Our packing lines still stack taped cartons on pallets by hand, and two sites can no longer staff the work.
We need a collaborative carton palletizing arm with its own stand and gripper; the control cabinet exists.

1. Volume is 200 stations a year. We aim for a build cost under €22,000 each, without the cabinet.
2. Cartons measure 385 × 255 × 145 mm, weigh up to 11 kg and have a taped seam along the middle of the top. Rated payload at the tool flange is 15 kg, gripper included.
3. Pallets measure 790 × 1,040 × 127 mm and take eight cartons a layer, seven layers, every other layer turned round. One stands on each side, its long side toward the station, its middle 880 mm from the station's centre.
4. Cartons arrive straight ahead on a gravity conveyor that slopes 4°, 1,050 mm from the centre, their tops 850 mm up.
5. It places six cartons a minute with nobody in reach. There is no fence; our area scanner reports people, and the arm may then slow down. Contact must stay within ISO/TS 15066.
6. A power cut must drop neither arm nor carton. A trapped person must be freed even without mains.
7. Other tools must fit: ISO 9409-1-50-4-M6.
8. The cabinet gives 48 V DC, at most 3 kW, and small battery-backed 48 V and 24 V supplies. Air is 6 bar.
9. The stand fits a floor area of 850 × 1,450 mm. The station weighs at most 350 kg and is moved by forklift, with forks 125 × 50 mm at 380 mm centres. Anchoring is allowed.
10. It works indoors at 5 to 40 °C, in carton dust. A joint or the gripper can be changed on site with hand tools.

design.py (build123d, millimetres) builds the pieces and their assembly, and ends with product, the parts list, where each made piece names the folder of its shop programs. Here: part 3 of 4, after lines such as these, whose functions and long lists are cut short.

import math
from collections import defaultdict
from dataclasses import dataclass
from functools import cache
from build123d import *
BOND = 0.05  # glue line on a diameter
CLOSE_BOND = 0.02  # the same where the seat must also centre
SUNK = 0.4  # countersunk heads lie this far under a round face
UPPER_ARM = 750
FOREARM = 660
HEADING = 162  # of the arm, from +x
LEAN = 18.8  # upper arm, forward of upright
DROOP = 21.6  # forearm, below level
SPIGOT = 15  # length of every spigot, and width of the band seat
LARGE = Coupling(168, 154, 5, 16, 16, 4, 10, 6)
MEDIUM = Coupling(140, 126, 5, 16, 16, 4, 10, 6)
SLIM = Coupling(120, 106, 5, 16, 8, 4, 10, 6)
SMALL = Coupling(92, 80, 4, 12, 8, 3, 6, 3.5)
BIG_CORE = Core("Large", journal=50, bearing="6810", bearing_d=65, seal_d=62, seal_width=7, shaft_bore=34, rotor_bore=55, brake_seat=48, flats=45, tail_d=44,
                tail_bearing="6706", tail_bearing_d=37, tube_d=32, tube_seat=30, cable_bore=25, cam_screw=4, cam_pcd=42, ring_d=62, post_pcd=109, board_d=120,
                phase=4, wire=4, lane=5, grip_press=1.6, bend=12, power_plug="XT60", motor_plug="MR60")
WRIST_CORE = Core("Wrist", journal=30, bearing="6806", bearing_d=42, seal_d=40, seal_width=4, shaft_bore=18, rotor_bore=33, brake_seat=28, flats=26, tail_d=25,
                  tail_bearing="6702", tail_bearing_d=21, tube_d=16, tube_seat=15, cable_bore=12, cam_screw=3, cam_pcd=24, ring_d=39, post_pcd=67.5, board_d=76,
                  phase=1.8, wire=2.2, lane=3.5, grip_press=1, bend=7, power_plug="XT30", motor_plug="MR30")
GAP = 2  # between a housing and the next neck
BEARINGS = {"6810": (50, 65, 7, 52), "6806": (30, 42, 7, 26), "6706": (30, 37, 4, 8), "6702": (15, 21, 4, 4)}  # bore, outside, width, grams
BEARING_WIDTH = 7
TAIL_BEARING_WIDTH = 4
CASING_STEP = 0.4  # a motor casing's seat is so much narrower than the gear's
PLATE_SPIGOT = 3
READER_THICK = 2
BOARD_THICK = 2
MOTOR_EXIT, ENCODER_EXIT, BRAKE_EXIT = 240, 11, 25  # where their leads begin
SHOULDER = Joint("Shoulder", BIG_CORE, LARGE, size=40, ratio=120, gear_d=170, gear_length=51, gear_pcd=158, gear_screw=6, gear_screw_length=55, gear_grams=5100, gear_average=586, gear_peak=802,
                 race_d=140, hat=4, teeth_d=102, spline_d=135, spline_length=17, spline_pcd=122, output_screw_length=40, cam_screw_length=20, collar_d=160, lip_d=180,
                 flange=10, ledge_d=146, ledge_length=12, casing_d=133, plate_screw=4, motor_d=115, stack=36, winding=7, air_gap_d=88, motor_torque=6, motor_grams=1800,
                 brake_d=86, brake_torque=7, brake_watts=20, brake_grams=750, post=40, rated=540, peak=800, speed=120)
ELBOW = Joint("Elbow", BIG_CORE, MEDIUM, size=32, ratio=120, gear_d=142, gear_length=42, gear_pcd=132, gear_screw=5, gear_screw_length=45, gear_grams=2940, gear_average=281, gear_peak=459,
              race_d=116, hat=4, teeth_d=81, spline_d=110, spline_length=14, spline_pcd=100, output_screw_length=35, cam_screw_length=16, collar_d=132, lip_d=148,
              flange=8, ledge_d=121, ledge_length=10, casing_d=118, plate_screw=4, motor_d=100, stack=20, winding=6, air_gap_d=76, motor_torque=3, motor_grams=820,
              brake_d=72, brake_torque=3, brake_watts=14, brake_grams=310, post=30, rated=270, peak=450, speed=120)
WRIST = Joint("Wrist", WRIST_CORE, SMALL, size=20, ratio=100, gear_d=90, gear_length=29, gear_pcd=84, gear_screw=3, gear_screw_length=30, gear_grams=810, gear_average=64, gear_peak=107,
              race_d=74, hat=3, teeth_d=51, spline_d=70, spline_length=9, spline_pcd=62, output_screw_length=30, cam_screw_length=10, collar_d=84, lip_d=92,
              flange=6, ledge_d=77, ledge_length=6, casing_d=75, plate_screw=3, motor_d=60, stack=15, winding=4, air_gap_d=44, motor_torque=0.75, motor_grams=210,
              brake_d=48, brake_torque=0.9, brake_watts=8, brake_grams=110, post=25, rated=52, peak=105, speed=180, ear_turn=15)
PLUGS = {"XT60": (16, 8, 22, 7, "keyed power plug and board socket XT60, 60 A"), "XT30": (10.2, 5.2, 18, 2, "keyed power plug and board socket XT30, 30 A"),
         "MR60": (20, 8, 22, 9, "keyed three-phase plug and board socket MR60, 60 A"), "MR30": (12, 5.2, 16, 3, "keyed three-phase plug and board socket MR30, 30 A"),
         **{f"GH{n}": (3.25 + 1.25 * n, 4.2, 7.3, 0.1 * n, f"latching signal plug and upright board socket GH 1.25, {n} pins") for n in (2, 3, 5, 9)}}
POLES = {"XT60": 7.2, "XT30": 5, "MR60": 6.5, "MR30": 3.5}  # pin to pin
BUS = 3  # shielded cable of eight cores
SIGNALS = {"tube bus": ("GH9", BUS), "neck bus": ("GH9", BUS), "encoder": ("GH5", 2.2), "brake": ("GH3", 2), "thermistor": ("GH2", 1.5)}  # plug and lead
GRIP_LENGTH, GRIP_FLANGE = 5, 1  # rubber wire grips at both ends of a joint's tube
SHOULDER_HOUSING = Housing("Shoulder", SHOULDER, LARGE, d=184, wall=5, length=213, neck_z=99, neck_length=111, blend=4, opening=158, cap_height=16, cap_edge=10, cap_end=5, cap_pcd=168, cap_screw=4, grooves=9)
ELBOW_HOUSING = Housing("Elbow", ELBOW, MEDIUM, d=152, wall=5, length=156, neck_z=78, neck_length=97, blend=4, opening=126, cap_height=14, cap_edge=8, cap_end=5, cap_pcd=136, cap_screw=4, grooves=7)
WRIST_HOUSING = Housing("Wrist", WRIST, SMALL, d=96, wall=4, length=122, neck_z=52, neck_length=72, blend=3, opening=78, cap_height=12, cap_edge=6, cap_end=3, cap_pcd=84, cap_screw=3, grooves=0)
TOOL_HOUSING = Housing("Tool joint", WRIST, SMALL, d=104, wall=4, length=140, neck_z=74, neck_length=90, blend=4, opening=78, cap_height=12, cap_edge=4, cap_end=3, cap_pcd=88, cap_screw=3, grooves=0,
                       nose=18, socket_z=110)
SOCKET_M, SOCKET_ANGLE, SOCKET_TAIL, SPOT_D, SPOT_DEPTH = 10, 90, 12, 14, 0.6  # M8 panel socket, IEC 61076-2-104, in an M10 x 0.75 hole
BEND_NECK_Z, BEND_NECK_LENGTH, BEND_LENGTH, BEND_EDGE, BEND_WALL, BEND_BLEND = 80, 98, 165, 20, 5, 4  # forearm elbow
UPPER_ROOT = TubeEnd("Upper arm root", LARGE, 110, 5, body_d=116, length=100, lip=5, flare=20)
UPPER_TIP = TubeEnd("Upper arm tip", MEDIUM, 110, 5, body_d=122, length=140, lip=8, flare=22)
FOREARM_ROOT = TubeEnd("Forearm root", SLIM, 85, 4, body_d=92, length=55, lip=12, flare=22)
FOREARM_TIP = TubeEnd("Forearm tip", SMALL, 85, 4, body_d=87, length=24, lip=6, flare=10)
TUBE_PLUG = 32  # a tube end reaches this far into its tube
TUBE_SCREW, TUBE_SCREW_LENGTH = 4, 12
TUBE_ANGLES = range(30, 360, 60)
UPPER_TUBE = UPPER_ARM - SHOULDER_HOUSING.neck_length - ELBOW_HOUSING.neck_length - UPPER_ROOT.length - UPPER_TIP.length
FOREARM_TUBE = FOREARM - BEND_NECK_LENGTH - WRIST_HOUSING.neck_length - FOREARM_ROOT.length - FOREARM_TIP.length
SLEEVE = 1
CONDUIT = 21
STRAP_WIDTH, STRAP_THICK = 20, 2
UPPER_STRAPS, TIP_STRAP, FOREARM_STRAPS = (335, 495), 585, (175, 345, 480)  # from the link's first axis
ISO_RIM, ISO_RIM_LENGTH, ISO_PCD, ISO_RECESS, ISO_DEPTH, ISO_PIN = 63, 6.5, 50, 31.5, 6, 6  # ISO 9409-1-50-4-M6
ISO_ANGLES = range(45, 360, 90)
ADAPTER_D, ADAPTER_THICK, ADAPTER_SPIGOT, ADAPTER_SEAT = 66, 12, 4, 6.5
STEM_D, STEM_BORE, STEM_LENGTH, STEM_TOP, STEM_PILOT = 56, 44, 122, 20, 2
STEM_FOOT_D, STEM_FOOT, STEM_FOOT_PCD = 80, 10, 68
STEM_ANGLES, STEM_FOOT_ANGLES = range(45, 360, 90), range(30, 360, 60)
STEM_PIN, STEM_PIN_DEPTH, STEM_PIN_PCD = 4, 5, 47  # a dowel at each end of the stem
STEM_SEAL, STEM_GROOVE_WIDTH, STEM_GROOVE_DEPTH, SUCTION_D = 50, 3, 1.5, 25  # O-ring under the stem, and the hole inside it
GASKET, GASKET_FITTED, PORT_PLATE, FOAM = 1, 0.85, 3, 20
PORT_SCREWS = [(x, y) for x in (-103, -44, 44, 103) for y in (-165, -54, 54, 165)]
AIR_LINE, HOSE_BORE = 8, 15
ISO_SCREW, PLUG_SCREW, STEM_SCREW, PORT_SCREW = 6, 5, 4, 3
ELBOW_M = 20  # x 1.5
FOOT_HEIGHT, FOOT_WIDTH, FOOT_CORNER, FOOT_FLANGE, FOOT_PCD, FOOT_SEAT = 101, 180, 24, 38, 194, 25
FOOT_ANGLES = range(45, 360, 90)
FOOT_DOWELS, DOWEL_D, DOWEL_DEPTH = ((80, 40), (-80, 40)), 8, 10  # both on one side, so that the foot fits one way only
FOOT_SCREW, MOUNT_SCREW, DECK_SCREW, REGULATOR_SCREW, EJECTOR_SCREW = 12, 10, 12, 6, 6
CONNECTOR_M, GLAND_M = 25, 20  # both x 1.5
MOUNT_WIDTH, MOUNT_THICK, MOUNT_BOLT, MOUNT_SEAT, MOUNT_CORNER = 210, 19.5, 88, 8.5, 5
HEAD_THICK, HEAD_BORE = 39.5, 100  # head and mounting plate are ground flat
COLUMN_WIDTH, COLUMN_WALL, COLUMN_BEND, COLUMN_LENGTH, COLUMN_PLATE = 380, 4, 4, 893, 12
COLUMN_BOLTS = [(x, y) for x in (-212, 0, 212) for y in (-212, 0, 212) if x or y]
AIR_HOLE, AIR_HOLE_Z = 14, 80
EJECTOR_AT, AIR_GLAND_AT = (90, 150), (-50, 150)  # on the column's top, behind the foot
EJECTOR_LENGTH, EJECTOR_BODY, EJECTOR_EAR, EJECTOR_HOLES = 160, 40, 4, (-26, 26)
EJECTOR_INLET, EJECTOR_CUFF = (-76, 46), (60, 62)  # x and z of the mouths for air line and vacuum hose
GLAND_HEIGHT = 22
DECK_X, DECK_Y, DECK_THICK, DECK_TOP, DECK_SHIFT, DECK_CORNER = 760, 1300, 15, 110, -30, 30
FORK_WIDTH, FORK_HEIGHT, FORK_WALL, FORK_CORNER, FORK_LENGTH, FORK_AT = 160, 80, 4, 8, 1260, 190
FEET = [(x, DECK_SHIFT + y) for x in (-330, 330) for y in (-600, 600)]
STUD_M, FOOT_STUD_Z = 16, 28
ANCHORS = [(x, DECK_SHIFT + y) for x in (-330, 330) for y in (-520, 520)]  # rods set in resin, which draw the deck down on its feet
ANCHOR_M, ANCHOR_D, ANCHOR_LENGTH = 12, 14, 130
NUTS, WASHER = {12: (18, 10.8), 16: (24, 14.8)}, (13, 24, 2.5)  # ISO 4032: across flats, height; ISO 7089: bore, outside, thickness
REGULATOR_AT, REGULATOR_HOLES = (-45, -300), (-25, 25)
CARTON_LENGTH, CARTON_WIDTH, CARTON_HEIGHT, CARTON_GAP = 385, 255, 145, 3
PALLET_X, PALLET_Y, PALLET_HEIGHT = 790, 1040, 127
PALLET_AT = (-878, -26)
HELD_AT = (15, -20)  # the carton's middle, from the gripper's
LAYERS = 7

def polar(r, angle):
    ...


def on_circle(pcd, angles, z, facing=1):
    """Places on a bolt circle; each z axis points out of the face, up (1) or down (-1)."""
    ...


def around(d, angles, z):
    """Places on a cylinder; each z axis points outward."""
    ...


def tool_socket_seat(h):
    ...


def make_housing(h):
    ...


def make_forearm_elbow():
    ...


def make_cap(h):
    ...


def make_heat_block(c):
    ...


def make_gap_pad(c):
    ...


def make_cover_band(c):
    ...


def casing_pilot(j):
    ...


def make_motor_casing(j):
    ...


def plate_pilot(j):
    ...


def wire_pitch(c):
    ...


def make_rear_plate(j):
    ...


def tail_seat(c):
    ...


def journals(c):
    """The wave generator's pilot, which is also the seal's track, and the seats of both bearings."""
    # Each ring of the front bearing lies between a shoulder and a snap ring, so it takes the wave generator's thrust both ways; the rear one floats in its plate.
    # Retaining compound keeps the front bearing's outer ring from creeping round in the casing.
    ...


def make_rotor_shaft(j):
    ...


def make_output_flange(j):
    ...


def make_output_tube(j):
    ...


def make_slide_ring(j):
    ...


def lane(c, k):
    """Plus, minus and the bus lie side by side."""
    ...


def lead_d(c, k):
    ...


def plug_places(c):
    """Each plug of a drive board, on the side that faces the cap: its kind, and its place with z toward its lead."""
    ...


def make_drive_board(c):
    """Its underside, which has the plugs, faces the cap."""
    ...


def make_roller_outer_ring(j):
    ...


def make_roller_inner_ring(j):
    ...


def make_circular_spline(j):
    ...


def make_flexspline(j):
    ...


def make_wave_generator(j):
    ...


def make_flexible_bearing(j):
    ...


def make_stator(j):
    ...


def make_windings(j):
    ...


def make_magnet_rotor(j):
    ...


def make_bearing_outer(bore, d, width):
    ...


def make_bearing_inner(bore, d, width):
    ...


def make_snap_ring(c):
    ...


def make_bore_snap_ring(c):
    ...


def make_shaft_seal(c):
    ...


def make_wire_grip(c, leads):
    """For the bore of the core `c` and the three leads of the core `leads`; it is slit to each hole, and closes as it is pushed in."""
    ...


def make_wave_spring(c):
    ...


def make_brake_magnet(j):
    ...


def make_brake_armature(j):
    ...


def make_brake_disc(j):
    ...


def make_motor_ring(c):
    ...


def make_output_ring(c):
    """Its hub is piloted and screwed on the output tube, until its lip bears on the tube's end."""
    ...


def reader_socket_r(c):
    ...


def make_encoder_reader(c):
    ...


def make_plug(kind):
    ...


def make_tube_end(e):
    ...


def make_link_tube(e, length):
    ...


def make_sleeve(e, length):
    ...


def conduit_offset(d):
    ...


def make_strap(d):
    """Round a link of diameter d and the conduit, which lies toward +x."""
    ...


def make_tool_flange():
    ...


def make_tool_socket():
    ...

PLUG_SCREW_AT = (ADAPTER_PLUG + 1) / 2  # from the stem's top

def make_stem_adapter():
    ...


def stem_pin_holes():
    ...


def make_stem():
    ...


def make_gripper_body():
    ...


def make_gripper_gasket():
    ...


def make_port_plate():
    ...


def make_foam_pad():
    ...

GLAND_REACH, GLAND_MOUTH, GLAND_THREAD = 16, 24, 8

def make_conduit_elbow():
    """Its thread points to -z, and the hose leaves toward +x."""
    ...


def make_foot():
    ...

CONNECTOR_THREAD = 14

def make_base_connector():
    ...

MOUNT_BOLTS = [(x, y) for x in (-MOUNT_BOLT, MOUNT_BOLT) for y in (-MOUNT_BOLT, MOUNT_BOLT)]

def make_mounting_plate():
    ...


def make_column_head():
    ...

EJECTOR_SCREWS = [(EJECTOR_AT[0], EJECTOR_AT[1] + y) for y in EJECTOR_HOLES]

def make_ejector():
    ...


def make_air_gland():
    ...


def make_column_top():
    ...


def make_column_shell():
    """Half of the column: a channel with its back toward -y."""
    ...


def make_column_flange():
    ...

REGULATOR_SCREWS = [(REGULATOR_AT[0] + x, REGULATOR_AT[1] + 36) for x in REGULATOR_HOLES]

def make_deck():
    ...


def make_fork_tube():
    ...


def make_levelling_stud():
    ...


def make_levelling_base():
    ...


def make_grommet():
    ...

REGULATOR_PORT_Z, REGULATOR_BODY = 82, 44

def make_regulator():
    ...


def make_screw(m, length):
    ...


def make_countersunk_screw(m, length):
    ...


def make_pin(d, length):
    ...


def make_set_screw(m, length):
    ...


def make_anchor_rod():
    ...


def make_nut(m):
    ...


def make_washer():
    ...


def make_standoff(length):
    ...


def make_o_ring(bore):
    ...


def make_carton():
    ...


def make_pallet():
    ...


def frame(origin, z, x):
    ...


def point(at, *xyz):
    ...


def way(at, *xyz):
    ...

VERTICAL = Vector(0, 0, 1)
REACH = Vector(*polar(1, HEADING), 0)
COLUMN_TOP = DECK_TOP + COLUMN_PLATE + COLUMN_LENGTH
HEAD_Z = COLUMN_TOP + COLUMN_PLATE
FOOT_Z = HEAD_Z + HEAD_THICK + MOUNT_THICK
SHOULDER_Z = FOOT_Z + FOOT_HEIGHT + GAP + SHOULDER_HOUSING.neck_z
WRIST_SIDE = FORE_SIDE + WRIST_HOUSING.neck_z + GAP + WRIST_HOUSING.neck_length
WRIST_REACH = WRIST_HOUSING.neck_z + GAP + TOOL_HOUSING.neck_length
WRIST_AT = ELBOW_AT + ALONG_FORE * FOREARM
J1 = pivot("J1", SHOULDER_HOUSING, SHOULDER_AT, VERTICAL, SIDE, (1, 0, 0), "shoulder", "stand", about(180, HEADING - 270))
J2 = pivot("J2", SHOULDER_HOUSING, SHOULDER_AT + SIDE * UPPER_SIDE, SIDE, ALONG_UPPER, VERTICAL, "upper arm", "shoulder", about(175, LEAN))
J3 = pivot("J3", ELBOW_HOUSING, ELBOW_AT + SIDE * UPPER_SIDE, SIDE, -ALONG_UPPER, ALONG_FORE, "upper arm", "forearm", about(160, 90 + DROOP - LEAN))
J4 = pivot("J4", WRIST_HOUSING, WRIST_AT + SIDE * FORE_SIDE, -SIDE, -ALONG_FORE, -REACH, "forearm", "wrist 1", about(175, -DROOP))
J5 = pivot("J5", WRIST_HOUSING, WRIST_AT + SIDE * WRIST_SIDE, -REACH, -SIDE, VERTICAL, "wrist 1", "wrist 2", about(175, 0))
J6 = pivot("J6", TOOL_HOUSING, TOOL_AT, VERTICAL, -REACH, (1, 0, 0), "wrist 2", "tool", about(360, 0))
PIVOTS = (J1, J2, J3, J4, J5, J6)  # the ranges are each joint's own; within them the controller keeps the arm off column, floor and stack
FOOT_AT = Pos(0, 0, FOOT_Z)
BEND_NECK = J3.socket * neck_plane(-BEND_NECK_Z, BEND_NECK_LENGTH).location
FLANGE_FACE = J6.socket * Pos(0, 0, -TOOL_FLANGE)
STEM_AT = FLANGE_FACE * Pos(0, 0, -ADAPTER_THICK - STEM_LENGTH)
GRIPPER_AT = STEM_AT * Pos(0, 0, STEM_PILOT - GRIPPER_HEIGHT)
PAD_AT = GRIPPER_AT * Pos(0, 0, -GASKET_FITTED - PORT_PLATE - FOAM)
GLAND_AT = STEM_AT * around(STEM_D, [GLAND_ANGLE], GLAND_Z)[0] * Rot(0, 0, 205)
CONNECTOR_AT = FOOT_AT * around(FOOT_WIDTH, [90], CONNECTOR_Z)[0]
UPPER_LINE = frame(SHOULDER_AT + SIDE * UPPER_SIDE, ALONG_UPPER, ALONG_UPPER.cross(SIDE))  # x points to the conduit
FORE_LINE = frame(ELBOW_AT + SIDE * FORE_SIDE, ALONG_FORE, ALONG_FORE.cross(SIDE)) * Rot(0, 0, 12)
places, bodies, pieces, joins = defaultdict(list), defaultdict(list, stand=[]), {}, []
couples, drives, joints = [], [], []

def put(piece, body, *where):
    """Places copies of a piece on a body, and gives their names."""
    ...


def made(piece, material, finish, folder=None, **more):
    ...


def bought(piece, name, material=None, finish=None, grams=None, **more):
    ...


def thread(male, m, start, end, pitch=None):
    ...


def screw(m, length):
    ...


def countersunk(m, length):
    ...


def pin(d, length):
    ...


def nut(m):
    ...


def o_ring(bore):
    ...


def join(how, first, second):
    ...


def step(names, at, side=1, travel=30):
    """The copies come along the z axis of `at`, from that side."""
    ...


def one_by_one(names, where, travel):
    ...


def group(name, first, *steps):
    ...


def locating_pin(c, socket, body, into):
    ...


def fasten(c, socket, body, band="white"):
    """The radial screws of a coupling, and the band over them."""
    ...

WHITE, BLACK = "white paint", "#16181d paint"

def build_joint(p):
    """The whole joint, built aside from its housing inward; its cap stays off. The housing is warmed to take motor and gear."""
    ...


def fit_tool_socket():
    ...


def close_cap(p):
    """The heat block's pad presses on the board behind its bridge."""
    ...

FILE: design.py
def build_link(name, body, root, root_at, tip, tip_at, length):
    """A tube with its two ends bonded and screwed in, and its sleeve."""
    tube_at = root_at * Pos(0, 0, root.length)
    tube = put(made(f"{name} tube", "aluminium 6061-T6", "aluminium"), body, tube_at)
    steps = []
    for e, at in ((root, root_at), (tip, tip_at)):
        end = put(made(e.name, "aluminium 6061-T6", BLACK), body, at)
        where = [at * a for a in around(e.tube_d - 2 * SUNK, TUBE_ANGLES, e.length + TUBE_PLUG / 2)]
        join("glue", end, tube)
        steps += [step(end, at, -1, 40), *one_by_one(put(countersunk(TUBE_SCREW, TUBE_SCREW_LENGTH), body, *where), where, 20), locating_pin(e.coupling, at, body, end)]
    sleeve = put(made(f"{name} sleeve", "fabric", "#1c2028 plastic"), body, tube_at)
    return group(name, tube, *steps, {"put": sleeve, "in_place": "wound"})  # wrapped once and closed by a hook-and-loop seam


def build_stand():
    up, steel = Location(), lambda piece: made(piece, "mild steel S235", "#141c28 paint")
    deck = put(steel("Deck"), "stand", Pos(0, 0, DECK_TOP - DECK_THICK))
    forks = put(steel("Fork tube"), "stand", *[Pos(x, DECK_SHIFT, DECK_TOP - DECK_THICK - FORK_HEIGHT / 2) for x in (-FORK_AT, FORK_AT)])
    name = f"swivel machine foot M{STUD_M} x 100, plate 80, 10 kN"
    studs = put(bought("Levelling foot stud", name, "zinc steel", "zinc steel", 190, threads=[thread(True, STUD_M, (0, 0, 0), (0, 0, 100))]), "stand", *[Pos(x, y, FOOT_STUD_Z) for x, y in FEET])
    bases = put(bought("Levelling foot base", name, "PA6", "black plastic", 23), "stand", *[Pos(x, y) for x, y in FEET])
    nuts = put(nut(STUD_M), "stand", *[Pos(x, y, DECK_TOP) for x, y in FEET])
    anchoring = [step(put(bought("Anchor rod", f"ROD M{ANCHOR_M}x{ANCHOR_LENGTH}"), "stand", *[Pos(x, y, ANCHOR_LENGTH) for x, y in ANCHORS]), up, 1, 120)]
    for side, z in ((-1, DECK_TOP - DECK_THICK), (1, DECK_TOP)):  # the upper nut draws the deck down, and the lower one locks it
        seats = [Pos(x, y, z) * Rot(90 - 90 * side, 0, 0) for x, y in ANCHORS]
        anchoring += [step(put(bought(f"Washer M{ANCHOR_M}", f"ISO7089 M{ANCHOR_M}"), "stand", *seats), up, side, 100),
                      step(put(nut(ANCHOR_M), "stand", *[seat * Pos(0, 0, WASHER[2]) for seat in seats]), up, side, 100)]
    flange = put(steel("Column flange"), "stand", Pos(0, 0, DECK_TOP))
    shells = put(steel("Column shell"), "stand", *[Pos(0, 0, DECK_TOP + COLUMN_PLATE) * Rot(0, 0, a) for a in (0, 180)])
    top, head = put(steel("Column top"), "stand", Pos(0, 0, COLUMN_TOP)), put(steel("Column head"), "stand", Pos(0, 0, HEAD_Z))
    bolts = put(screw(DECK_SCREW, 25), "stand", *[Pos(x, y, DECK_TOP + COLUMN_PLATE) for x, y in COLUMN_BOLTS])
    mount = put(made("Mounting plate", "mild steel S235", "zinc steel"), "stand", Pos(0, 0, HEAD_Z + HEAD_THICK))
    mount_bolts = put(screw(MOUNT_SCREW, 25), "stand", *[Pos(x, y, HEAD_Z + HEAD_THICK + MOUNT_SEAT) for x, y in MOUNT_BOLTS])
    dowels = put(pin(DOWEL_D, 2 * DOWEL_DEPTH), "stand", *[Pos(x, y, FOOT_Z - DOWEL_DEPTH) for x, y in FOOT_DOWELS])
    foot = put(made("Foot", "aluminium 6061-T6", "#1a1e30 paint"), "stand", FOOT_AT)
    foot_bolts = put(screw(FOOT_SCREW, 40), "stand", *[FOOT_AT * a for a in on_circle(FOOT_PCD, FOOT_ANGLES, FOOT_SEAT)])
    connector = put(bought("Base connector", "hybrid panel connector M25, 2 x 70 A for 48 V and 9 signal pins", "brass", "nickel", 85, threads=[thread(True, CONNECTOR_M, (0, 0, 0), (0, 0, -CONNECTOR_THREAD))]), "stand", CONNECTOR_AT)
    gland = put(bought("Air line gland", "cable gland M20, clamps 6 to 12", "PA6", "black plastic", 10, threads=[thread(True, GLAND_M, (0, 0, 0), (0, 0, -10))]), "stand", Pos(*AIR_GLAND_AT, HEAD_Z))
    ejector = put(bought("Ejector", "multistage vacuum ejector, 300 l/min at 6 bar, with normally open valve, blow-off, vacuum switch with two set points, filter and check valve, 24 V 3 W", "aluminium", "dark grey paint", 480),
                  "stand", Pos(*EJECTOR_AT, HEAD_Z))
    ejector_screws = put(screw(EJECTOR_SCREW, 12), "stand", *[Pos(x, y, HEAD_Z + EJECTOR_EAR) for x, y in EJECTOR_SCREWS])
    regulator = put(bought("Filter regulator", "air filter-regulator G1/4 with shut-off valve, gauge, bracket and push-in fittings, 10 bar", "aluminium", "light grey paint", 420), "stand", Pos(*REGULATOR_AT, DECK_TOP))
    regulator_screws = put(screw(REGULATOR_SCREW, 12), "stand", *[Pos(x, y, DECK_TOP + 3) for x, y in REGULATOR_SCREWS])

    walls = around(COLUMN_WIDTH, (270, 90), DECK_TOP + COLUMN_PLATE + AIR_HOLE_Z)
    grommets = put(bought("Grommet", "snap-in edge grommet for a 14 hole in 4 sheet, bore 9", "rubber EPDM", "black rubber", 1.2), "stand", *walls)

    join("weld", forks, deck)  # MAG fillet welds throughout
    join("weld", shells, flange + top)
    join("weld", shells[:1], shells[1:])
    join("weld", head, top)
    join("press", dowels, mount)
    return [group("base frame", deck, step(forks, up, -1), *[step([stud, base], up, -1, 60) for stud, base in zip(studs, bases)], step(nuts, up), *anchoring),
            group("column", flange, step(shells[:1], up), step(shells[1:], up), step(top, up), step(head, up)),
            {"put": ["@base frame"]}, step(["@column"], up), step(bolts, up), step(regulator, up), step(regulator_screws, up), *one_by_one(grommets, walls, 10), step(gland, up),
            step(ejector, up), step(ejector_screws, up, 1, 50), step(mount, up), step(mount_bolts, up, 1, 40), step(dowels, up), step(foot, up), step(foot_bolts, up, 1, 60), step(connector, CONNECTOR_AT)]


def build_tool():
    at, black = J6.socket, lambda piece: made(piece, "aluminium 6061-T6", BLACK)
    flange = put(black("Tool flange"), "tool", at)
    dowel = put(pin(ISO_PIN, 12), "tool", FLANGE_FACE * Pos(ISO_PCD / 2, 0, -ISO_DEPTH))
    steps = [step(flange, at, -1), *fasten(SMALL, at, "tool", None)]
    adapter = put(black("Stem adapter"), "tool", FLANGE_FACE)
    adapter_screws = put(screw(ISO_SCREW, 16), "tool", *[FLANGE_FACE * a for a in on_circle(ISO_PCD, ISO_ANGLES, ADAPTER_SEAT - ADAPTER_THICK, -1)])
    stem = put(made("Stem", "aluminium 6061-T6", "#e6e4e8 paint"), "tool", STEM_AT)
    radial = [STEM_AT * a for a in around(STEM_D - 2 * SUNK, STEM_ANGLES, STEM_LENGTH - PLUG_SCREW_AT)]
    stem_screws = put(countersunk(PLUG_SCREW, 16), "tool", *radial)
    upper_pin, lower_pin = [put(pin(STEM_PIN, 2 * STEM_PIN_DEPTH), "tool", STEM_AT * a * Pos(0, 0, -STEM_PIN_DEPTH)) for a in stem_pin_holes()]
    elbow = put(bought("Conduit elbow", "swivel hose elbow M20 for corrugated vacuum hose 21", "PA6", "black plastic", 18, threads=[thread(True, ELBOW_M, (0, 0, 0), (0, 0, -GLAND_THREAD))]), "tool", GLAND_AT)
    body = put(black("Gripper body"), "tool", GRIPPER_AT)
    seal = put(o_ring(STEM_SEAL), "tool", STEM_AT * Pos(0, 0, -STEM_GROOVE_DEPTH / 2))
    seats = [STEM_AT * a for a in on_circle(STEM_FOOT_PCD, STEM_FOOT_ANGLES, STEM_FOOT)]
    body_screws = put(countersunk(STEM_SCREW, 16), "tool", *seats)
    gasket = put(made("Gripper gasket", "rubber NBR", "black rubber"), "tool", GRIPPER_AT * Pos(0, 0, -GASKET))
    plate = put(made("Port plate", "aluminium 5052-H32", BLACK), "tool", PAD_AT * Pos(0, 0, FOAM))
    plate_screws = put(countersunk(PORT_SCREW, 10), "tool", *[PAD_AT * Pos(x, y, FOAM) * Rot(180, 0, 0) for x, y in PORT_SCREWS])
    pad = put(made("Foam pad", "foam", "#26262e plastic"), "tool", PAD_AT)

    join("press", dowel, adapter)
    join("press", upper_pin, adapter)
    join("press", lower_pin, body)
    join("glue", pad, plate)  # self-adhesive: it peels off for a new one
    return [*steps, group("adapter", adapter, step(upper_pin, at, -1), step(dowel, at)), step(["@adapter"], at, -1), step(adapter_screws, at, -1),
            group("gripper", body, step(seal, at), step(lower_pin, at), step(stem, at), *one_by_one(body_screws, seats, 20), step(elbow, GLAND_AT),
                  step(gasket, at, -1), step(plate, at, -1), step(plate_screws, at, -1), step(pad, at, -1)),
            step(["@gripper"], at, -1), *one_by_one(stem_screws, radial, 20)]


def strap_on(body, line, d, distances, under):
    piece = bought(f"Strap {d}", f"hook-and-loop strap {STRAP_WIDTH} x {round((math.pi * d + 100) / 50) * 50}", "fabric", "black rubber", d / 10)
    straps = put(piece, body, *[line * Pos(0, 0, along) for along in distances])
    join("tie", straps, [under])  # each closes on itself by hook and loop, and lets the conduit slide
    return [{"put": [strap], "in_place": "wound"} for strap in straps]


def slot(layer, k):
    """Centre and turn of a carton on the pallet: two across one end, six lengthwise; every other layer is turned round."""
    length, width, end = CARTON_LENGTH + CARTON_GAP, CARTON_WIDTH + CARTON_GAP, 1 if layer % 2 else -1
    x, y, turn = ((k - 0.5) * length, length, 90) if k < 2 else (((k - 2) % 3 - 1) * width, (length - width) / 2 - (k - 2) // 3 * length, 0)
    return Pos(PALLET_AT[0] + x, PALLET_AT[1] + end * y, PALLET_HEIGHT + layer * CARTON_HEIGHT) * Rot(0, 0, turn)


def covers(upper, lower):
    (ax, ay), (bx, by) = [(CARTON_LENGTH, CARTON_WIDTH) if at.orientation.Z else (CARTON_WIDTH, CARTON_LENGTH) for at in (upper, lower)]
    apart = upper.position - lower.position
    return abs(apart.X) < (ax + bx) / 2 - 20 and abs(apart.Y) < (ay + by) / 2 - 20


FREE_SLOT = (LAYERS - 1, 5)  # where the carton in the gripper goes


def build_load():
    carton = bought("Carton", f"taped carton {CARTON_LENGTH} x {CARTON_WIDTH} x {CARTON_HEIGHT}", "card", "#ecd9bd paint", 400, prop=True)
    held = put(carton, "tool", PAD_AT * Pos(*HELD_AT, -CARTON_HEIGHT))
    pallet = put(bought("Pallet", f"plastic pallet {PALLET_X} x {PALLET_Y}", "HDPE", "#1558b8 plastic", 7000, prop=True), "stand", Pos(*PALLET_AT))
    layers = [put(carton, "stand", *[slot(layer, k) for k in range(8) if (layer, k) != FREE_SLOT]) for layer in range(LAYERS)]
    place = dict(zip(sum(layers, []), places[carton][1:]))
    join("rests", layers[0], pallet)
    for below, layer in zip(layers, layers[1:]):
        for name in layer:
            join("rests", [name], [other for other in below if covers(place[name], place[other])])
    return [step(pallet, Location()), *[step(layer, Location()) for layer in layers], step(held, Location(), -1)]


order = build_stand()
for axis in PIVOTS:
    order += build_joint(axis)
order += [build_link("Upper arm", "upper arm", UPPER_ROOT, J2.neck, UPPER_TIP, J3.neck, UPPER_TUBE),
          build_link("Forearm", "forearm", FOREARM_ROOT, BEND_NECK, FOREARM_TIP, J4.neck, FOREARM_TUBE),
          step(["@J1"], J1.socket), *fasten(LARGE, J1.socket, "stand", "black"),
          step(["@J2"], J1.neck), *fasten(LARGE, J1.neck, "shoulder"),
          step(["@Upper arm"], J2.neck), *fasten(LARGE, J2.neck, "upper arm", "black"),
          step(["@J3"], J3.neck, -1), *fasten(MEDIUM, J3.neck, "upper arm"),
          step(put(made("Forearm elbow", "aluminium A356", WHITE), "forearm", J3.socket), J3.socket, -1), *fasten(MEDIUM, J3.socket, "forearm"),
          step(["@Forearm"], BEND_NECK), *fasten(SLIM, BEND_NECK, "forearm"),
          step(["@J4"], J4.neck, -1), *fasten(SMALL, J4.neck, "forearm"),
          step(["@J5"], J5.neck, -1), *fasten(SMALL, J5.neck, "wrist 1"),
          step(["@J6"], J6.neck, -1), *fasten(SMALL, J6.neck, "wrist 2"), fit_tool_socket()]
for axis in PIVOTS:  # every lead comes up past its board's rim or through its centre, and is plugged in from the open end
    order += close_cap(axis)
order += build_tool()
order += strap_on("upper arm", UPPER_LINE, UPPER_ROOT.tube_d + 2 * SLEEVE, UPPER_STRAPS, "Upper arm sleeve-1")
order += strap_on("upper arm", UPPER_LINE, UPPER_TIP.body_d, [TIP_STRAP], "Upper arm tip-1")
order += strap_on("forearm", FORE_LINE, FOREARM_ROOT.tube_d + 2 * SLEEVE, FOREARM_STRAPS, "Forearm sleeve-1")
order += build_load()

# ---------------------------------------------------------------- cables
def course(body, at, *stations):
    """Stations (x, y, z, dx, dy, dz) of a cable in the frame `at`."""
    return [[body, point(at, *s[:3]), way(at, *s[3:])] for s in stations]


def back(stations):
    return [[body, at, [-v for v in heading]] for body, at, heading in reversed(stations)]


def swerve(start, end, heading):
    """An S bend between two places with the same heading."""
    a, b, ahead = Vector(start), Vector(end), Vector(heading)
    chord = (b - a).normalized()
    return [(*a, *ahead), (*(a + b) / 2, *(chord * 2 * chord.dot(ahead) - ahead)), (*b, *ahead)]


def plug_mouth(c, name, pole=0):
    kind, where = plug_places(c)[name]
    return (where * Pos(0, pole * POLES.get(kind, 0), PLUGS[kind][2])).position


def arch(p, name, to=None):
    """From an upright plug over to the place where its lead goes down past the board."""
    c = p.housing.joint.core
    start = plug_mouth(c, name)
    span = Vector(*(to or c.plan.rises[name]), start.Z) - start
    return course(p.case, p.face, (*start, 0, 0, 1), (*(start + span / 2 + VERTICAL * span.length / 2), *span), (*(start + span), 0, 0, -1))


def under_rim(p, name):
    return arch(p, name) + course(p.case, p.face, (*p.housing.joint.core.plan.rises[name], -2 * BOARD_THICK, 0, 0, -1))


def into_grip(p, k):
    """From its plug through the grip in the middle of the board."""
    x, bend = lane(p.leads, k), p.leads.bend
    if k == 2:
        over = arch(p, "tube bus", polar(x, p.grip_turn))
    else:
        over = course(p.case, p.grip, *swerve(plug_mouth(p.leads, "tube power", 0.5 - k), (x, -bend, bend - 1), (0, 1, 0)), (x, 0, -1, 0, 0, -1))
    return over + course(p.case, p.grip, (x, 0, -GRIP_LENGTH, 0, 0, -1))


def into_tube(p, k):
    """On to the grip in the tube's mouth. Between the two the wires twist, and are laid with 3 mm of slack for it."""
    x, length = lane(p.leads, k), p.housing.board_top + GAP + SPIGOT - 2 * GRIP_LENGTH
    across, along, _ = way(p.grip.inverse() * p.mouth, 1, 0, 0)
    twist = math.atan2(along, across)
    turned = [course(p.case, p.grip * Rot(0, 0, math.degrees(twist) * share), (x, 0, -GRIP_LENGTH - length * share, 0, x * twist / length, -1))[0] for share in (0.25, 0.5, 0.75)]
    return into_grip(p, k) + turned + course(p.driven, p.mouth, (x, 0, GRIP_LENGTH, 0, 0, -1))


def into_neck(p, k):
    """From its plug down through the notch in the board's rim, past the motor, onto the neck's axis."""
    h, c = p.housing, p.housing.joint.core
    bend, end, y = max(c.bend, 3 * BUS), h.neck_length - SPIGOT - GRIP_FLANGE, -lane(c, k)
    if k == 2:
        start = under_rim(p, "neck bus")
    else:
        mouth = plug_mouth(c, "neck power", 0.5 - k)
        start = course(p.case, p.face, (*mouth, 1, 0, 0), (mouth.X + c.bend, mouth.Y, mouth.Z - c.bend, 0, 0, -1))
    return start + course(p.case, p.at, (end - bend, y, h.neck_z + bend, 0, 0, -1), (end, y, h.neck_z, 1, 0, 0))


def harness(k):
    """One of the three leads that run from board to board, each length with the size of joint that it feeds."""
    big, small = lane(BIG_CORE, k), lane(WRIST_CORE, k)
    base = course("stand", CONNECTOR_AT, (0, big, -CONNECTOR_THREAD, 0, 0, -1)) + course("stand", J1.mouth, (big, 0, -4, 0, 0, 1))
    upper = course("upper arm", J2.neck, (1.5 * big, 0, UPPER_ARM / 3, 0, 0, 1))
    fore = course("forearm", J3.socket, (0, small, -SPIGOT - 4, 0, 0, -1), (60, small, -BEND_NECK_Z, 1, 0, 0)) + course("forearm", BEND_NECK, (1.5 * small, 0, FOREARM / 3, 0, 0, 1))
    return [(BIG_CORE, base + back(into_tube(J1, k))), (BIG_CORE, into_neck(J1, k) + back(into_tube(J2, k))), (BIG_CORE, into_neck(J2, k) + upper + back(into_neck(J3, k))),
            (WRIST_CORE, into_tube(J3, k) + fore + back(into_neck(J4, k))), (WRIST_CORE, into_tube(J4, k) + back(into_neck(J5, k))), (WRIST_CORE, into_tube(J5, k) + back(into_neck(J6, k)))]


def tool_lead():
    x, z, bend = lane(WRIST_CORE, 2), TOOL_HOUSING.socket_z, 3 * BUS
    tail = course(J6.case, J6.at * tool_socket_seat(TOOL_HOUSING), (0, 0, -SOCKET_TAIL, 0, 0, -1))
    return BUS, "yellow plastic", into_grip(J6, 2) + course(J6.case, J6.at, (x, 0, z + bend, 0, 0, -1), (x, bend, z, 0, 1, 0)) + back(tail)


def joint_leads(p):
    """The motor's three wires and its thermistor, the brake and the encoder reader."""
    j, c = p.housing.joint, p.housing.joint.core

    def radial(angle, *stations):
        return course(p.case, p.at * Rot(0, 0, angle), *stations)

    def through_slot(k):
        return radial(MOTOR_EXIT, *[(j.lead_r, (k - 1.5) * wire_pitch(c), z, 0, 0, 1) for z in (j.stack_z + j.stack + j.winding, j.plate_back)])

    def phase(k):
        (x, y, z), rise = plug_mouth(c, "motor", k - 2), c.plan.motor_rise
        return c.phase, "orange plastic", through_slot(k) + course(p.case, p.face, (x, rise, z - c.bend, 0, 0, 1), (x, rise + c.bend, z, 0, 1, 0), (x, y, z, 0, 1, 0))

    rise, level, bend = Vector(c.plan.rises["encoder"]), j.reader_z + READER_THICK + PLUGS["GH5"][1] / 2, math.ceil(3 * SIGNALS["encoder"][1])
    foot = rise - rise.normalized() * bend + VERTICAL * level
    encoder = radial(ENCODER_EXIT, (reader_socket_r(c), 0, level, 1, 0, 0)) + course(p.case, p.at, (*foot, *rise), (rise.X, rise.Y, level + bend, 0, 0, 1)) + back(arch(p, "encoder"))
    brake = radial(BRAKE_EXIT, (j.brake_d / 2 + 2.5, 0, j.plate_back + 10.5, 0, 0, 1)) + back(under_rim(p, "brake"))
    signals = {"thermistor": ("white plastic", through_slot(0) + back(under_rim(p, "thermistor"))), "brake": ("blue plastic", brake), "encoder": ("grey plastic", encoder)}
    return [phase(k) for k in (1, 2, 3)] + [(SIGNALS[name][1], *lead) for name, lead in signals.items()]


def air():
    """The air line from the regulator up the column to the ejector, and the vacuum hose from there along the arm."""
    floor, plane = Location(), frame((0, 0, 0), VERTICAL, REACH)
    (x, y), z = REGULATOR_AT, DECK_TOP + REGULATOR_PORT_Z
    hole, ejector = DECK_TOP + COLUMN_PLATE + AIR_HOLE_Z, Pos(*EJECTOR_AT, HEAD_Z)
    (inlet_x, inlet_z), (cuff_x, cuff_z) = EJECTOR_INLET, EJECTOR_CUFF
    riser = course("stand", floor, (x + 38, y, z, 1, 0, 0), (x + 70, y + 34, z + 4, 0, 1, 0.1), (0, -COLUMN_WIDTH / 2 - 6, hole, 0, 1, 0), (0, -COLUMN_WIDTH / 2 + 20, hole, 0, 1, 0),
                   (-30, 80, 480, -0.1, 0.3, 1), (*AIR_GLAND_AT, COLUMN_TOP - 80, 0, 0, 1))
    riser += (course("stand", Pos(*AIR_GLAND_AT, HEAD_Z), (0, 0, GLAND_HEIGHT, 0, 0, 1), (inlet_z - GLAND_HEIGHT, 0, inlet_z, 1, 0, 0))
              + course("stand", ejector, (inlet_x, 0, inlet_z, 1, 0, 0)))
    upper, tip, fore = conduit_offset(UPPER_ROOT.tube_d + 2 * SLEEVE), conduit_offset(UPPER_TIP.body_d), conduit_offset(FOREARM_ROOT.tube_d + 2 * SLEEVE)
    conduit = (course("stand", ejector, (cuff_x, 0, cuff_z, 0, 0, 1))
               + course("stand", plane, (-250, -290, 1240, -1, 0.1, 0.2))  # a loop behind the shoulder gives J1 and J2 their slack
               + course("shoulder", plane, (-290, -50, 1280, 0.4, 1, 0.3), (-130, 130, 1390, 0.7, 0.35, 0.6))
               + course("upper arm", UPPER_LINE, (upper + 3, 0, 230, -0.1, 0, 1), (upper, 0, UPPER_STRAPS[0] - 15, 0, 0, 1), (upper, 0, UPPER_STRAPS[1] - 10, 0, 0, 1),
                        (tip, 0, UPPER_STRAPS[1] + 45, 0, 0, 1), (tip, 0, TIP_STRAP + 12, 0, 0, 1), (135, 95, 745, 0.35, 1, 1))  # the loop runs out behind the elbow, and gives J3 its slack
               + course("forearm", FORE_LINE, (98, 35, -50, 0.1, 0, 1), (94, 20, 50, -0.05, -0.25, 1), (fore, 0, FOREARM_STRAPS[0] - 10, 0, 0, 1), (fore, 0, FOREARM_STRAPS[2] + 12, 0, 0, 1), (63, 0, FOREARM - 20, 0, 0, 1))
               + course("wrist 1", plane, (990, 5, 1788, 1, -0.15, -0.2))
               + course("wrist 2", plane, (1090, 65, 1772, 0.35, 1, -0.15), (1082, 180, 1740, 0.05, 1, -0.6))
               + back(course("tool", GLAND_AT, (GLAND_MOUTH, 0, GLAND_REACH, 1, 0, 0), (GLAND_MOUTH + 85, 0, GLAND_REACH + 22, 1, 0, 0.2))))
    return [(AIR_LINE, "blue plastic", riser), (CONDUIT, "black rubber", conduit)]


def cables():
    leads = [(lead_d(c, k), ("red plastic", "black plastic", "yellow plastic")[k], through) for k in range(3) for c, through in harness(k)]
    return [{"d": d, "finish": finish, "through": through} for d, finish, through in leads + [tool_lead()] + [lead for p in PIVOTS for lead in joint_leads(p)] + air()]


# ---------------------------------------------------------------- tolerances
def tolerances():
    """The seats that centre a wave generator in its gear, which each piece has cut in one chucking, and those of the thin bearings."""
    def seats(*rounds):
        return {"features": [{"at": [0, d / 2, z], "size": band} for d, z, band in rounds]}

    held = {}
    for h in (SHOULDER_HOUSING, ELBOW_HOUSING, WRIST_HOUSING, TOOL_HOUSING):
        j = h.joint
        held[f"{h.name} housing"] = seats((j.gear_d - CASING_STEP, j.ledge - j.flange / 2, "H6"), (j.gear_d, j.gear_length / 2, "H6"))
    for j in (SHOULDER, ELBOW, WRIST):
        c, (pilot, journal) = j.core, journals(j.core)
        front, rear, spigot = j.front_z + BEARING_WIDTH / 2, j.plate_z + BEARING_WIDTH / 2, j.plate_z + PLATE_SPIGOT / 2
        held[f"{j.name} motor casing"] = seats((casing_pilot(j), j.ledge - j.flange / 2, "h6"), (j.motor_d + BOND, spigot, "H6"), (c.bearing_d + CLOSE_BOND, front, [-CLOSE_BOND, 0]))
        held[f"{j.name} rear plate"] = seats((plate_pilot(j), spigot, "h6"))
        held[f"{j.name} rotor shaft"] = seats((journal, front, "h5"), (journal, rear, "h5"), (pilot, j.seal_z, "h5"), (tail_seat(c), j.tail_bearing_z + TAIL_BEARING_WIDTH / 2, "JS6"))
    return held


# ---------------------------------------------------------------- show
def reach_to(x, y, z, turn=0):
    """Joint values that put the middle of the pad at x, y, z, level, with the carton turned by so many degrees."""
    radius = math.sqrt(x * x + y * y - WRIST_SIDE ** 2)
    swing = math.degrees(math.atan2(y, x) - math.atan2(WRIST_SIDE, radius)) - HEADING
    swing = (swing - J1.limits[0]) % 360 + J1.limits[0]
    out, rise = radius - WRIST_REACH, z + WRIST_AT.Z - PAD_AT.position.Z - SHOULDER_Z
    span, slope = math.hypot(out, rise), math.degrees(math.atan2(rise, out))
    corner = lambda a, b: math.degrees(math.acos((a * a + span * span - b * b) / (2 * a * span)))
    lean, droop = 90 - slope - corner(UPPER_ARM, FOREARM) - LEAN, corner(FOREARM, UPPER_ARM) - slope - DROOP
    return {name: round(value, 2) for name, value in {"J1": swing, "J2": lean, "J3": droop - lean, "J4": -droop, "J5": 0, "J6": turn - swing}.items()}


def show():
    x, y, z = slot(*FREE_SLOT).position - Vector(*HELD_AT, -CARTON_HEIGHT)
    above = z + CARTON_HEIGHT + 60
    moves = [(reach_to(x - 20, y + 20, above), 0.5), (reach_to(x - 20, y + 20, z + 75), 0.3), (reach_to(x, y, z + 1), 0.3), (reach_to(x - 20, y + 20, z + 75), 0.3), (reach_to(x - 20, y + 20, above), 0.3),
             (reach_to(150, -1050, above, 90), 1.1), (reach_to(150, -1050, 850, 90), 0.5), ({**reach_to(150, -1050, 1300, 90), "J5": 15}, 0.5), (reach_to(1000, 300, 1300, 90), 1),
             (reach_to(1000, 300, 750, 90), 0.6), (reach_to(1000, 300, above, 90), 0.6), ({p.name: 0 for p in PIVOTS}, 1.8)]
    return [{"move": move, "seconds": seconds} for move, seconds in moves]


if __name__ == "__main__":
    assembly = Compound(children=[
        *[at * make_deck() for at in places["Deck"]],  # Deck
        *[at * make_fork_tube() for at in places["Fork tube"]],  # Fork tube
        *[at * make_levelling_stud() for at in places["Levelling foot stud"]],  # Levelling foot stud
        *[at * make_levelling_base() for at in places["Levelling foot base"]],  # Levelling foot base
        *[at * make_column_flange() for at in places["Column flange"]],  # Column flange
        *[at * make_column_shell() for at in places["Column shell"]],  # Column shell
        *[at * make_column_top() for at in places["Column top"]],  # Column top
        *[at * make_column_head() for at in places["Column head"]],  # Column head
        *[at * make_mounting_plate() for at in places["Mounting plate"]],  # Mounting plate
        *[at * make_foot() for at in places["Foot"]],  # Foot
        *[at * make_base_connector() for at in places["Base connector"]],  # Base connector
        *[at * make_air_gland() for at in places["Air line gland"]],  # Air line gland
        *[at * make_regulator() for at in places["Filter regulator"]],  # Filter regulator
        *[at * make_ejector() for at in places["Ejector"]],  # Ejector
        *[at * make_grommet() for at in places["Grommet"]],  # Grommet
        *[at * make_rotor_shaft(SHOULDER) for at in places["Shoulder rotor shaft"]],  # Shoulder rotor shaft
        *[at * make_magnet_rotor(SHOULDER) for at in places["Shoulder motor rotor"]],  # Shoulder motor rotor
        *[at * make_bearing_outer(*BEARINGS["6810"][:3]) for at in places["Bearing 6810 outer ring"]],  # Bearing 6810 outer ring
        *[at * make_bearing_inner(*BEARINGS["6810"][:3]) for at in places["Bearing 6810 inner ring"]],  # Bearing 6810 inner ring
        *[at * make_bearing_outer(*BEARINGS["6706"][:3]) for at in places["Bearing 6706 outer ring"]],  # Bearing 6706 outer ring
        *[at * make_bearing_inner(*BEARINGS["6706"][:3]) for at in places["Bearing 6706 inner ring"]],  # Bearing 6706 inner ring
        *[at * make_snap_ring(BIG_CORE) for at in places["Large snap ring"]],  # Large snap ring
        *[at * make_bore_snap_ring(BIG_CORE) for at in places["Large bore snap ring"]],  # Large bore snap ring
        *[at * make_motor_casing(SHOULDER) for at in places["Shoulder motor casing"]],  # Shoulder motor casing
        *[at * make_shaft_seal(BIG_CORE) for at in places["Large shaft seal"]],  # Large shaft seal
        *[at * make_stator(SHOULDER) for at in places["Shoulder motor stator"]],  # Shoulder motor stator
        *[at * make_windings(SHOULDER) for at in places["Shoulder motor windings"]],  # Shoulder motor windings
        *[at * make_wave_spring(BIG_CORE) for at in places["Large wave spring"]],  # Large wave spring
        *[at * make_rear_plate(SHOULDER) for at in places["Shoulder rear plate"]],  # Shoulder rear plate
        *[at * make_brake_magnet(SHOULDER) for at in places["Shoulder brake magnet"]],  # Shoulder brake magnet
        *[at * make_brake_armature(SHOULDER) for at in places["Shoulder brake armature"]],  # Shoulder brake armature
        *[at * make_brake_disc(SHOULDER) for at in places["Shoulder brake disc"]],  # Shoulder brake disc
        *[at * make_motor_ring(BIG_CORE) for at in places["Large motor encoder ring"]],  # Large motor encoder ring
        *[at * make_housing(SHOULDER_HOUSING) for at in places["Shoulder housing"]],  # Shoulder housing
        *[at * make_roller_outer_ring(SHOULDER) for at in places["Shoulder roller bearing outer ring"]],  # Shoulder roller bearing outer ring
        *[at * make_flexspline(SHOULDER) for at in places["Shoulder flexspline"]],  # Shoulder flexspline
        *[at * make_roller_inner_ring(SHOULDER) for at in places["Shoulder roller bearing inner ring"]],  # Shoulder roller bearing inner ring
        *[at * make_circular_spline(SHOULDER) for at in places["Shoulder circular spline"]],  # Shoulder circular spline
        *[at * make_wave_generator(SHOULDER) for at in places["Shoulder wave generator"]],  # Shoulder wave generator
        *[at * make_flexible_bearing(SHOULDER) for at in places["Shoulder wave generator bearing"]],  # Shoulder wave generator bearing
        *[at * make_slide_ring(SHOULDER) for at in places["Shoulder slide ring"]],  # Shoulder slide ring
        *[at * make_output_flange(SHOULDER) for at in places["Shoulder output flange"]],  # Shoulder output flange
        *[at * make_output_tube(SHOULDER) for at in places["Shoulder output tube"]],  # Shoulder output tube
        *[at * make_output_ring(BIG_CORE) for at in places["Large output encoder ring"]],  # Large output encoder ring
        *[at * make_encoder_reader(BIG_CORE) for at in places["Large encoder reader"]],  # Large encoder reader
        *[at * make_drive_board(BIG_CORE) for at in places["Large drive board"]],  # Large drive board
        *[at * make_plug("XT60") for at in places["Plug XT60"]],  # Plug XT60
        *[at * make_plug("GH2") for at in places["Plug GH2"]],  # Plug GH2
        *[at * make_plug("GH3") for at in places["Plug GH3"]],  # Plug GH3
        *[at * make_plug("GH5") for at in places["Plug GH5"]],  # Plug GH5
        *[at * make_plug("GH9") for at in places["Plug GH9"]],  # Plug GH9
        *[at * make_plug("MR60") for at in places["Plug MR60"]],  # Plug MR60
        *[at * make_rotor_shaft(ELBOW) for at in places["Elbow rotor shaft"]],  # Elbow rotor shaft
        *[at * make_magnet_rotor(ELBOW) for at in places["Elbow motor rotor"]],  # Elbow motor rotor
        *[at * make_motor_casing(ELBOW) for at in places["Elbow motor casing"]],  # Elbow motor casing
        *[at * make_stator(ELBOW) for at in places["Elbow motor stator"]],  # Elbow motor stator
        *[at * make_windings(ELBOW) for at in places["Elbow motor windings"]],  # Elbow motor windings
        *[at * make_rear_plate(ELBOW) for at in places["Elbow rear plate"]],  # Elbow rear plate
        *[at * make_brake_magnet(ELBOW) for at in places["Elbow brake magnet"]],  # Elbow brake magnet
        *[at * make_brake_armature(ELBOW) for at in places["Elbow brake armature"]],  # Elbow brake armature
        *[at * make_brake_disc(ELBOW) for at in places["Elbow brake disc"]],  # Elbow brake disc
        *[at * make_housing(ELBOW_HOUSING) for at in places["Elbow housing"]],  # Elbow housing
        *[at * make_roller_outer_ring(ELBOW) for at in places["Elbow roller bearing outer ring"]],  # Elbow roller bearing outer ring
        *[at * make_flexspline(ELBOW) for at in places["Elbow flexspline"]],  # Elbow flexspline
        *[at * make_roller_inner_ring(ELBOW) for at in places["Elbow roller bearing inner ring"]],  # Elbow roller bearing inner ring
        *[at * make_circular_spline(ELBOW) for at in places["Elbow circular spline"]],  # Elbow circular spline
        *[at * make_wave_generator(ELBOW) for at in places["Elbow wave generator"]],  # Elbow wave generator
        *[at * make_flexible_bearing(ELBOW) for at in places["Elbow wave generator bearing"]],  # Elbow wave generator bearing
        *[at * make_slide_ring(ELBOW) for at in places["Elbow slide ring"]],  # Elbow slide ring
        *[at * make_output_flange(ELBOW) for at in places["Elbow output flange"]],  # Elbow output flange
        *[at * make_output_tube(ELBOW) for at in places["Elbow output tube"]],  # Elbow output tube
        *[at * make_rotor_shaft(WRIST) for at in places["Wrist rotor shaft"]],  # Wrist rotor shaft
        *[at * make_magnet_rotor(WRIST) for at in places["Wrist motor rotor"]],  # Wrist motor rotor
        *[at * make_bearing_outer(*BEARINGS["6806"][:3]) for at in places["Bearing 6806 outer ring"]],  # Bearing 6806 outer ring
        *[at * make_bearing_inner(*BEARINGS["6806"][:3]) for at in places["Bearing 6806 inner ring"]],  # Bearing 6806 inner ring
        *[at * make_bearing_outer(*BEARINGS["6702"][:3]) for at in places["Bearing 6702 outer ring"]],  # Bearing 6702 outer ring
        *[at * make_bearing_inner(*BEARINGS["6702"][:3]) for at in places["Bearing 6702 inner ring"]],  # Bearing 6702 inner ring
        *[at * make_snap_ring(WRIST_CORE) for at in places["Wrist snap ring"]],  # Wrist snap ring
        *[at * make_bore_snap_ring(WRIST_CORE) for at in places["Wrist bore snap ring"]],  # Wrist bore snap ring
        *[at * make_motor_casing(WRIST) for at in places["Wrist motor casing"]],  # Wrist motor casing
        *[at * make_shaft_seal(WRIST_CORE) for at in places["Wrist shaft seal"]],  # Wrist shaft seal
        *[at * make_stator(WRIST) for at in places["Wrist motor stator"]],  # Wrist motor stator
        *[at * make_windings(WRIST) for at in places["Wrist motor windings"]],  # Wrist motor windings
        *[at * make_wave_spring(WRIST_CORE) for at in places["Wrist wave spring"]],  # Wrist wave spring
        *[at * make_rear_plate(WRIST) for at in places["Wrist rear plate"]],  # Wrist rear plate
        *[at * make_brake_magnet(WRIST) for at in places["Wrist brake magnet"]],  # Wrist brake magnet
        *[at * make_brake_armature(WRIST) for at in places["Wrist brake armature"]],  # Wrist brake armature
        *[at * make_brake_disc(WRIST) for at in places["Wrist brake disc"]],  # Wrist brake disc
        *[at * make_motor_ring(WRIST_CORE) for at in places["Wrist motor encoder ring"]],  # Wrist motor encoder ring
        *[at * make_housing(WRIST_HOUSING) for at in places["Wrist housing"]],  # Wrist housing
        *[at * make_roller_outer_ring(WRIST) for at in places["Wrist roller bearing outer ring"]],  # Wrist roller bearing outer ring
        *[at * make_flexspline(WRIST) for at in places["Wrist flexspline"]],  # Wrist flexspline
        *[at * make_roller_inner_ring(WRIST) for at in places["Wrist roller bearing inner ring"]],  # Wrist roller bearing inner ring
        *[at * make_circular_spline(WRIST) for at in places["Wrist circular spline"]],  # Wrist circular spline
        *[at * make_wave_generator(WRIST) for at in places["Wrist wave generator"]],  # Wrist wave generator
        *[at * make_flexible_bearing(WRIST) for at in places["Wrist wave generator bearing"]],  # Wrist wave generator bearing
        *[at * make_slide_ring(WRIST) for at in places["Wrist slide ring"]],  # Wrist slide ring
        *[at * make_output_flange(WRIST) for at in places["Wrist output flange"]],  # Wrist output flange
        *[at * make_output_tube(WRIST) for at in places["Wrist output tube"]],  # Wrist output tube
        *[at * make_output_ring(WRIST_CORE) for at in places["Wrist output encoder ring"]],  # Wrist output encoder ring
        *[at * make_encoder_reader(WRIST_CORE) for at in places["Wrist encoder reader"]],  # Wrist encoder reader
        *[at * make_drive_board(WRIST_CORE) for at in places["Wrist drive board"]],  # Wrist drive board
        *[at * make_plug("XT30") for at in places["Plug XT30"]],  # Plug XT30
        *[at * make_plug("MR30") for at in places["Plug MR30"]],  # Plug MR30
        *[at * make_wire_grip(BIG_CORE, BIG_CORE) for at in places["Shoulder wire grip"]],  # Shoulder wire grip
        *[at * make_wire_grip(BIG_CORE, WRIST_CORE) for at in places["Elbow wire grip"]],  # Elbow wire grip
        *[at * make_wire_grip(WRIST_CORE, WRIST_CORE) for at in places["Wrist wire grip"]],  # Wrist wire grip
        *[at * make_housing(TOOL_HOUSING) for at in places["Tool joint housing"]],  # Tool joint housing
        *[at * make_link_tube(UPPER_ROOT, UPPER_TUBE) for at in places["Upper arm tube"]],  # Upper arm tube
        *[at * make_tube_end(UPPER_ROOT) for at in places["Upper arm root"]],  # Upper arm root
        *[at * make_tube_end(UPPER_TIP) for at in places["Upper arm tip"]],  # Upper arm tip
        *[at * make_sleeve(UPPER_ROOT, UPPER_TUBE) for at in places["Upper arm sleeve"]],  # Upper arm sleeve
        *[at * make_link_tube(FOREARM_ROOT, FOREARM_TUBE) for at in places["Forearm tube"]],  # Forearm tube
        *[at * make_tube_end(FOREARM_ROOT) for at in places["Forearm root"]],  # Forearm root
        *[at * make_tube_end(FOREARM_TIP) for at in places["Forearm tip"]],  # Forearm tip
        *[at * make_sleeve(FOREARM_ROOT, FOREARM_TUBE) for at in places["Forearm sleeve"]],  # Forearm sleeve
        *[at * make_cover_band(LARGE) for at in places["Black cover band 168"]],  # Black cover band 168
        *[at * make_cover_band(LARGE) for at in places["White cover band 168"]],  # White cover band 168
        *[at * make_cover_band(MEDIUM) for at in places["White cover band 140"]],  # White cover band 140
        *[at * make_forearm_elbow() for at in places["Forearm elbow"]],  # Forearm elbow
        *[at * make_cover_band(SLIM) for at in places["White cover band 120"]],  # White cover band 120
        *[at * make_cover_band(SMALL) for at in places["White cover band 92"]],  # White cover band 92
        *[at * make_cap(SHOULDER_HOUSING) for at in places["Shoulder cap"]],  # Shoulder cap
        *[at * make_o_ring(154) for at in places["O-ring 154"]],  # O-ring 154
        *[at * make_cap(ELBOW_HOUSING) for at in places["Elbow cap"]],  # Elbow cap
        *[at * make_o_ring(122) for at in places["O-ring 122"]],  # O-ring 122
        *[at * make_cap(WRIST_HOUSING) for at in places["Wrist cap"]],  # Wrist cap
        *[at * make_o_ring(74) for at in places["O-ring 74"]],  # O-ring 74
        *[at * make_cap(TOOL_HOUSING) for at in places["Tool joint cap"]],  # Tool joint cap
        *[at * make_heat_block(BIG_CORE) for at in places["Large heat block"]],  # Large heat block
        *[at * make_gap_pad(BIG_CORE) for at in places["Large gap pad"]],  # Large gap pad
        *[at * make_heat_block(WRIST_CORE) for at in places["Wrist heat block"]],  # Wrist heat block
        *[at * make_gap_pad(WRIST_CORE) for at in places["Wrist gap pad"]],  # Wrist gap pad
        *[at * make_tool_flange() for at in places["Tool flange"]],  # Tool flange
        *[at * make_tool_socket() for at in places["Tool socket"]],  # Tool socket
        *[at * make_stem_adapter() for at in places["Stem adapter"]],  # Stem adapter
        *[at * make_stem() for at in places["Stem"]],  # Stem
        *[at * make_conduit_elbow() for at in places["Conduit elbow"]],  # Conduit elbow
        *[at * make_gripper_body() for at in places["Gripper body"]],  # Gripper body
        *[at * make_o_ring(STEM_SEAL) for at in places["O-ring 50"]],  # O-ring 50
        *[at * make_gripper_gasket() for at in places["Gripper gasket"]],  # Gripper gasket
        *[at * make_port_plate() for at in places["Port plate"]],  # Port plate
        *[at * make_foam_pad() for at in places["Foam pad"]],  # Foam pad
        *[at * make_strap(112) for at in places["Strap 112"]],  # Strap 112
        *[at * make_strap(122) for at in places["Strap 122"]],  # Strap 122
        *[at * make_strap(87) for at in places["Strap 87"]],  # Strap 87
        *[at * make_carton() for at in places["Carton"]],  # Carton
        *[at * make_pallet() for at in places["Pallet"]],  # Pallet
        *[at * make_countersunk_screw(3, 10) for at in places["Countersunk screw M3x10"]],  # Countersunk screw M3x10
        *[at * make_countersunk_screw(4, 12) for at in places["Countersunk screw M4x12"]],  # Countersunk screw M4x12
        *[at * make_countersunk_screw(4, 16) for at in places["Countersunk screw M4x16"]],  # Countersunk screw M4x16
        *[at * make_countersunk_screw(5, 16) for at in places["Countersunk screw M5x16"]],  # Countersunk screw M5x16
        *[at * make_anchor_rod() for at in places["Anchor rod"]],  # Anchor rod
        *[at * make_washer() for at in places["Washer M12"]],  # Washer M12
        *[at * make_nut(12) for at in places["Nut M12"]],  # Nut M12
        *[at * make_nut(16) for at in places["Nut M16"]],  # Nut M16
        *[at * make_pin(3, 6) for at in places["Pin 3x6"]],  # Pin 3x6
        *[at * make_pin(4, 10) for at in places["Pin 4x10"]],  # Pin 4x10
        *[at * make_pin(6, 12) for at in places["Pin 6x12"]],  # Pin 6x12
        *[at * make_pin(8, 20) for at in places["Pin 8x20"]],  # Pin 8x20
        *[at * make_screw(10, 25) for at in places["Screw M10x25"]],  # Screw M10x25
        *[at * make_screw(12, 25) for at in places["Screw M12x25"]],  # Screw M12x25
        *[at * make_screw(12, 40) for at in places["Screw M12x40"]],  # Screw M12x40
        *[at * make_screw(3, 10) for at in places["Screw M3x10"]],  # Screw M3x10
        *[at * make_screw(3, 12) for at in places["Screw M3x12"]],  # Screw M3x12
        *[at * make_screw(3, 14) for at in places["Screw M3x14"]],  # Screw M3x14
        *[at * make_screw(3, 30) for at in places["Screw M3x30"]],  # Screw M3x30
        *[at * make_screw(3, 6) for at in places["Screw M3x6"]],  # Screw M3x6
        *[at * make_screw(4, 16) for at in places["Screw M4x16"]],  # Screw M4x16
        *[at * make_screw(4, 20) for at in places["Screw M4x20"]],  # Screw M4x20
        *[at * make_screw(5, 35) for at in places["Screw M5x35"]],  # Screw M5x35
        *[at * make_screw(5, 45) for at in places["Screw M5x45"]],  # Screw M5x45
        *[at * make_screw(6, 12) for at in places["Screw M6x12"]],  # Screw M6x12
        *[at * make_screw(6, 16) for at in places["Screw M6x16"]],  # Screw M6x16
        *[at * make_screw(6, 40) for at in places["Screw M6x40"]],  # Screw M6x40
        *[at * make_screw(6, 55) for at in places["Screw M6x55"]],  # Screw M6x55
        *[at * make_set_screw(3, 6) for at in places["Set screw M3x6"]],  # Set screw M3x6
        *[at * make_standoff(7) for at in places["Standoff M3x7"]],  # Standoff M3x7
        *[at * make_standoff(12) for at in places["Standoff M3x12"]],  # Standoff M3x12
        *[at * make_standoff(25) for at in places["Standoff M3x25"]],  # Standoff M3x25
        *[at * make_standoff(30) for at in places["Standoff M3x30"]],  # Standoff M3x30
        *[at * make_standoff(32) for at in places["Standoff M3x32"]],  # Standoff M3x32
        *[at * make_standoff(40) for at in places["Standoff M3x40"]],  # Standoff M3x40
    ])

    product = {
        "name": "Collaborative carton palletizing arm",
        "yearly": 200,
        "pieces": pieces,
        "bodies": dict(bodies),
        "joins": joins,
        "tolerances": tolerances(),
        "joints": sorted(joints, key=lambda joint: ("rotor" in joint["name"], joint["name"])),
        "couples": couples,
        "drives": drives,
        "tools": [{"on": "Tool flange-1", "at": point(FLANGE_FACE, 0, 0, 0), "payload_kg": 15}],
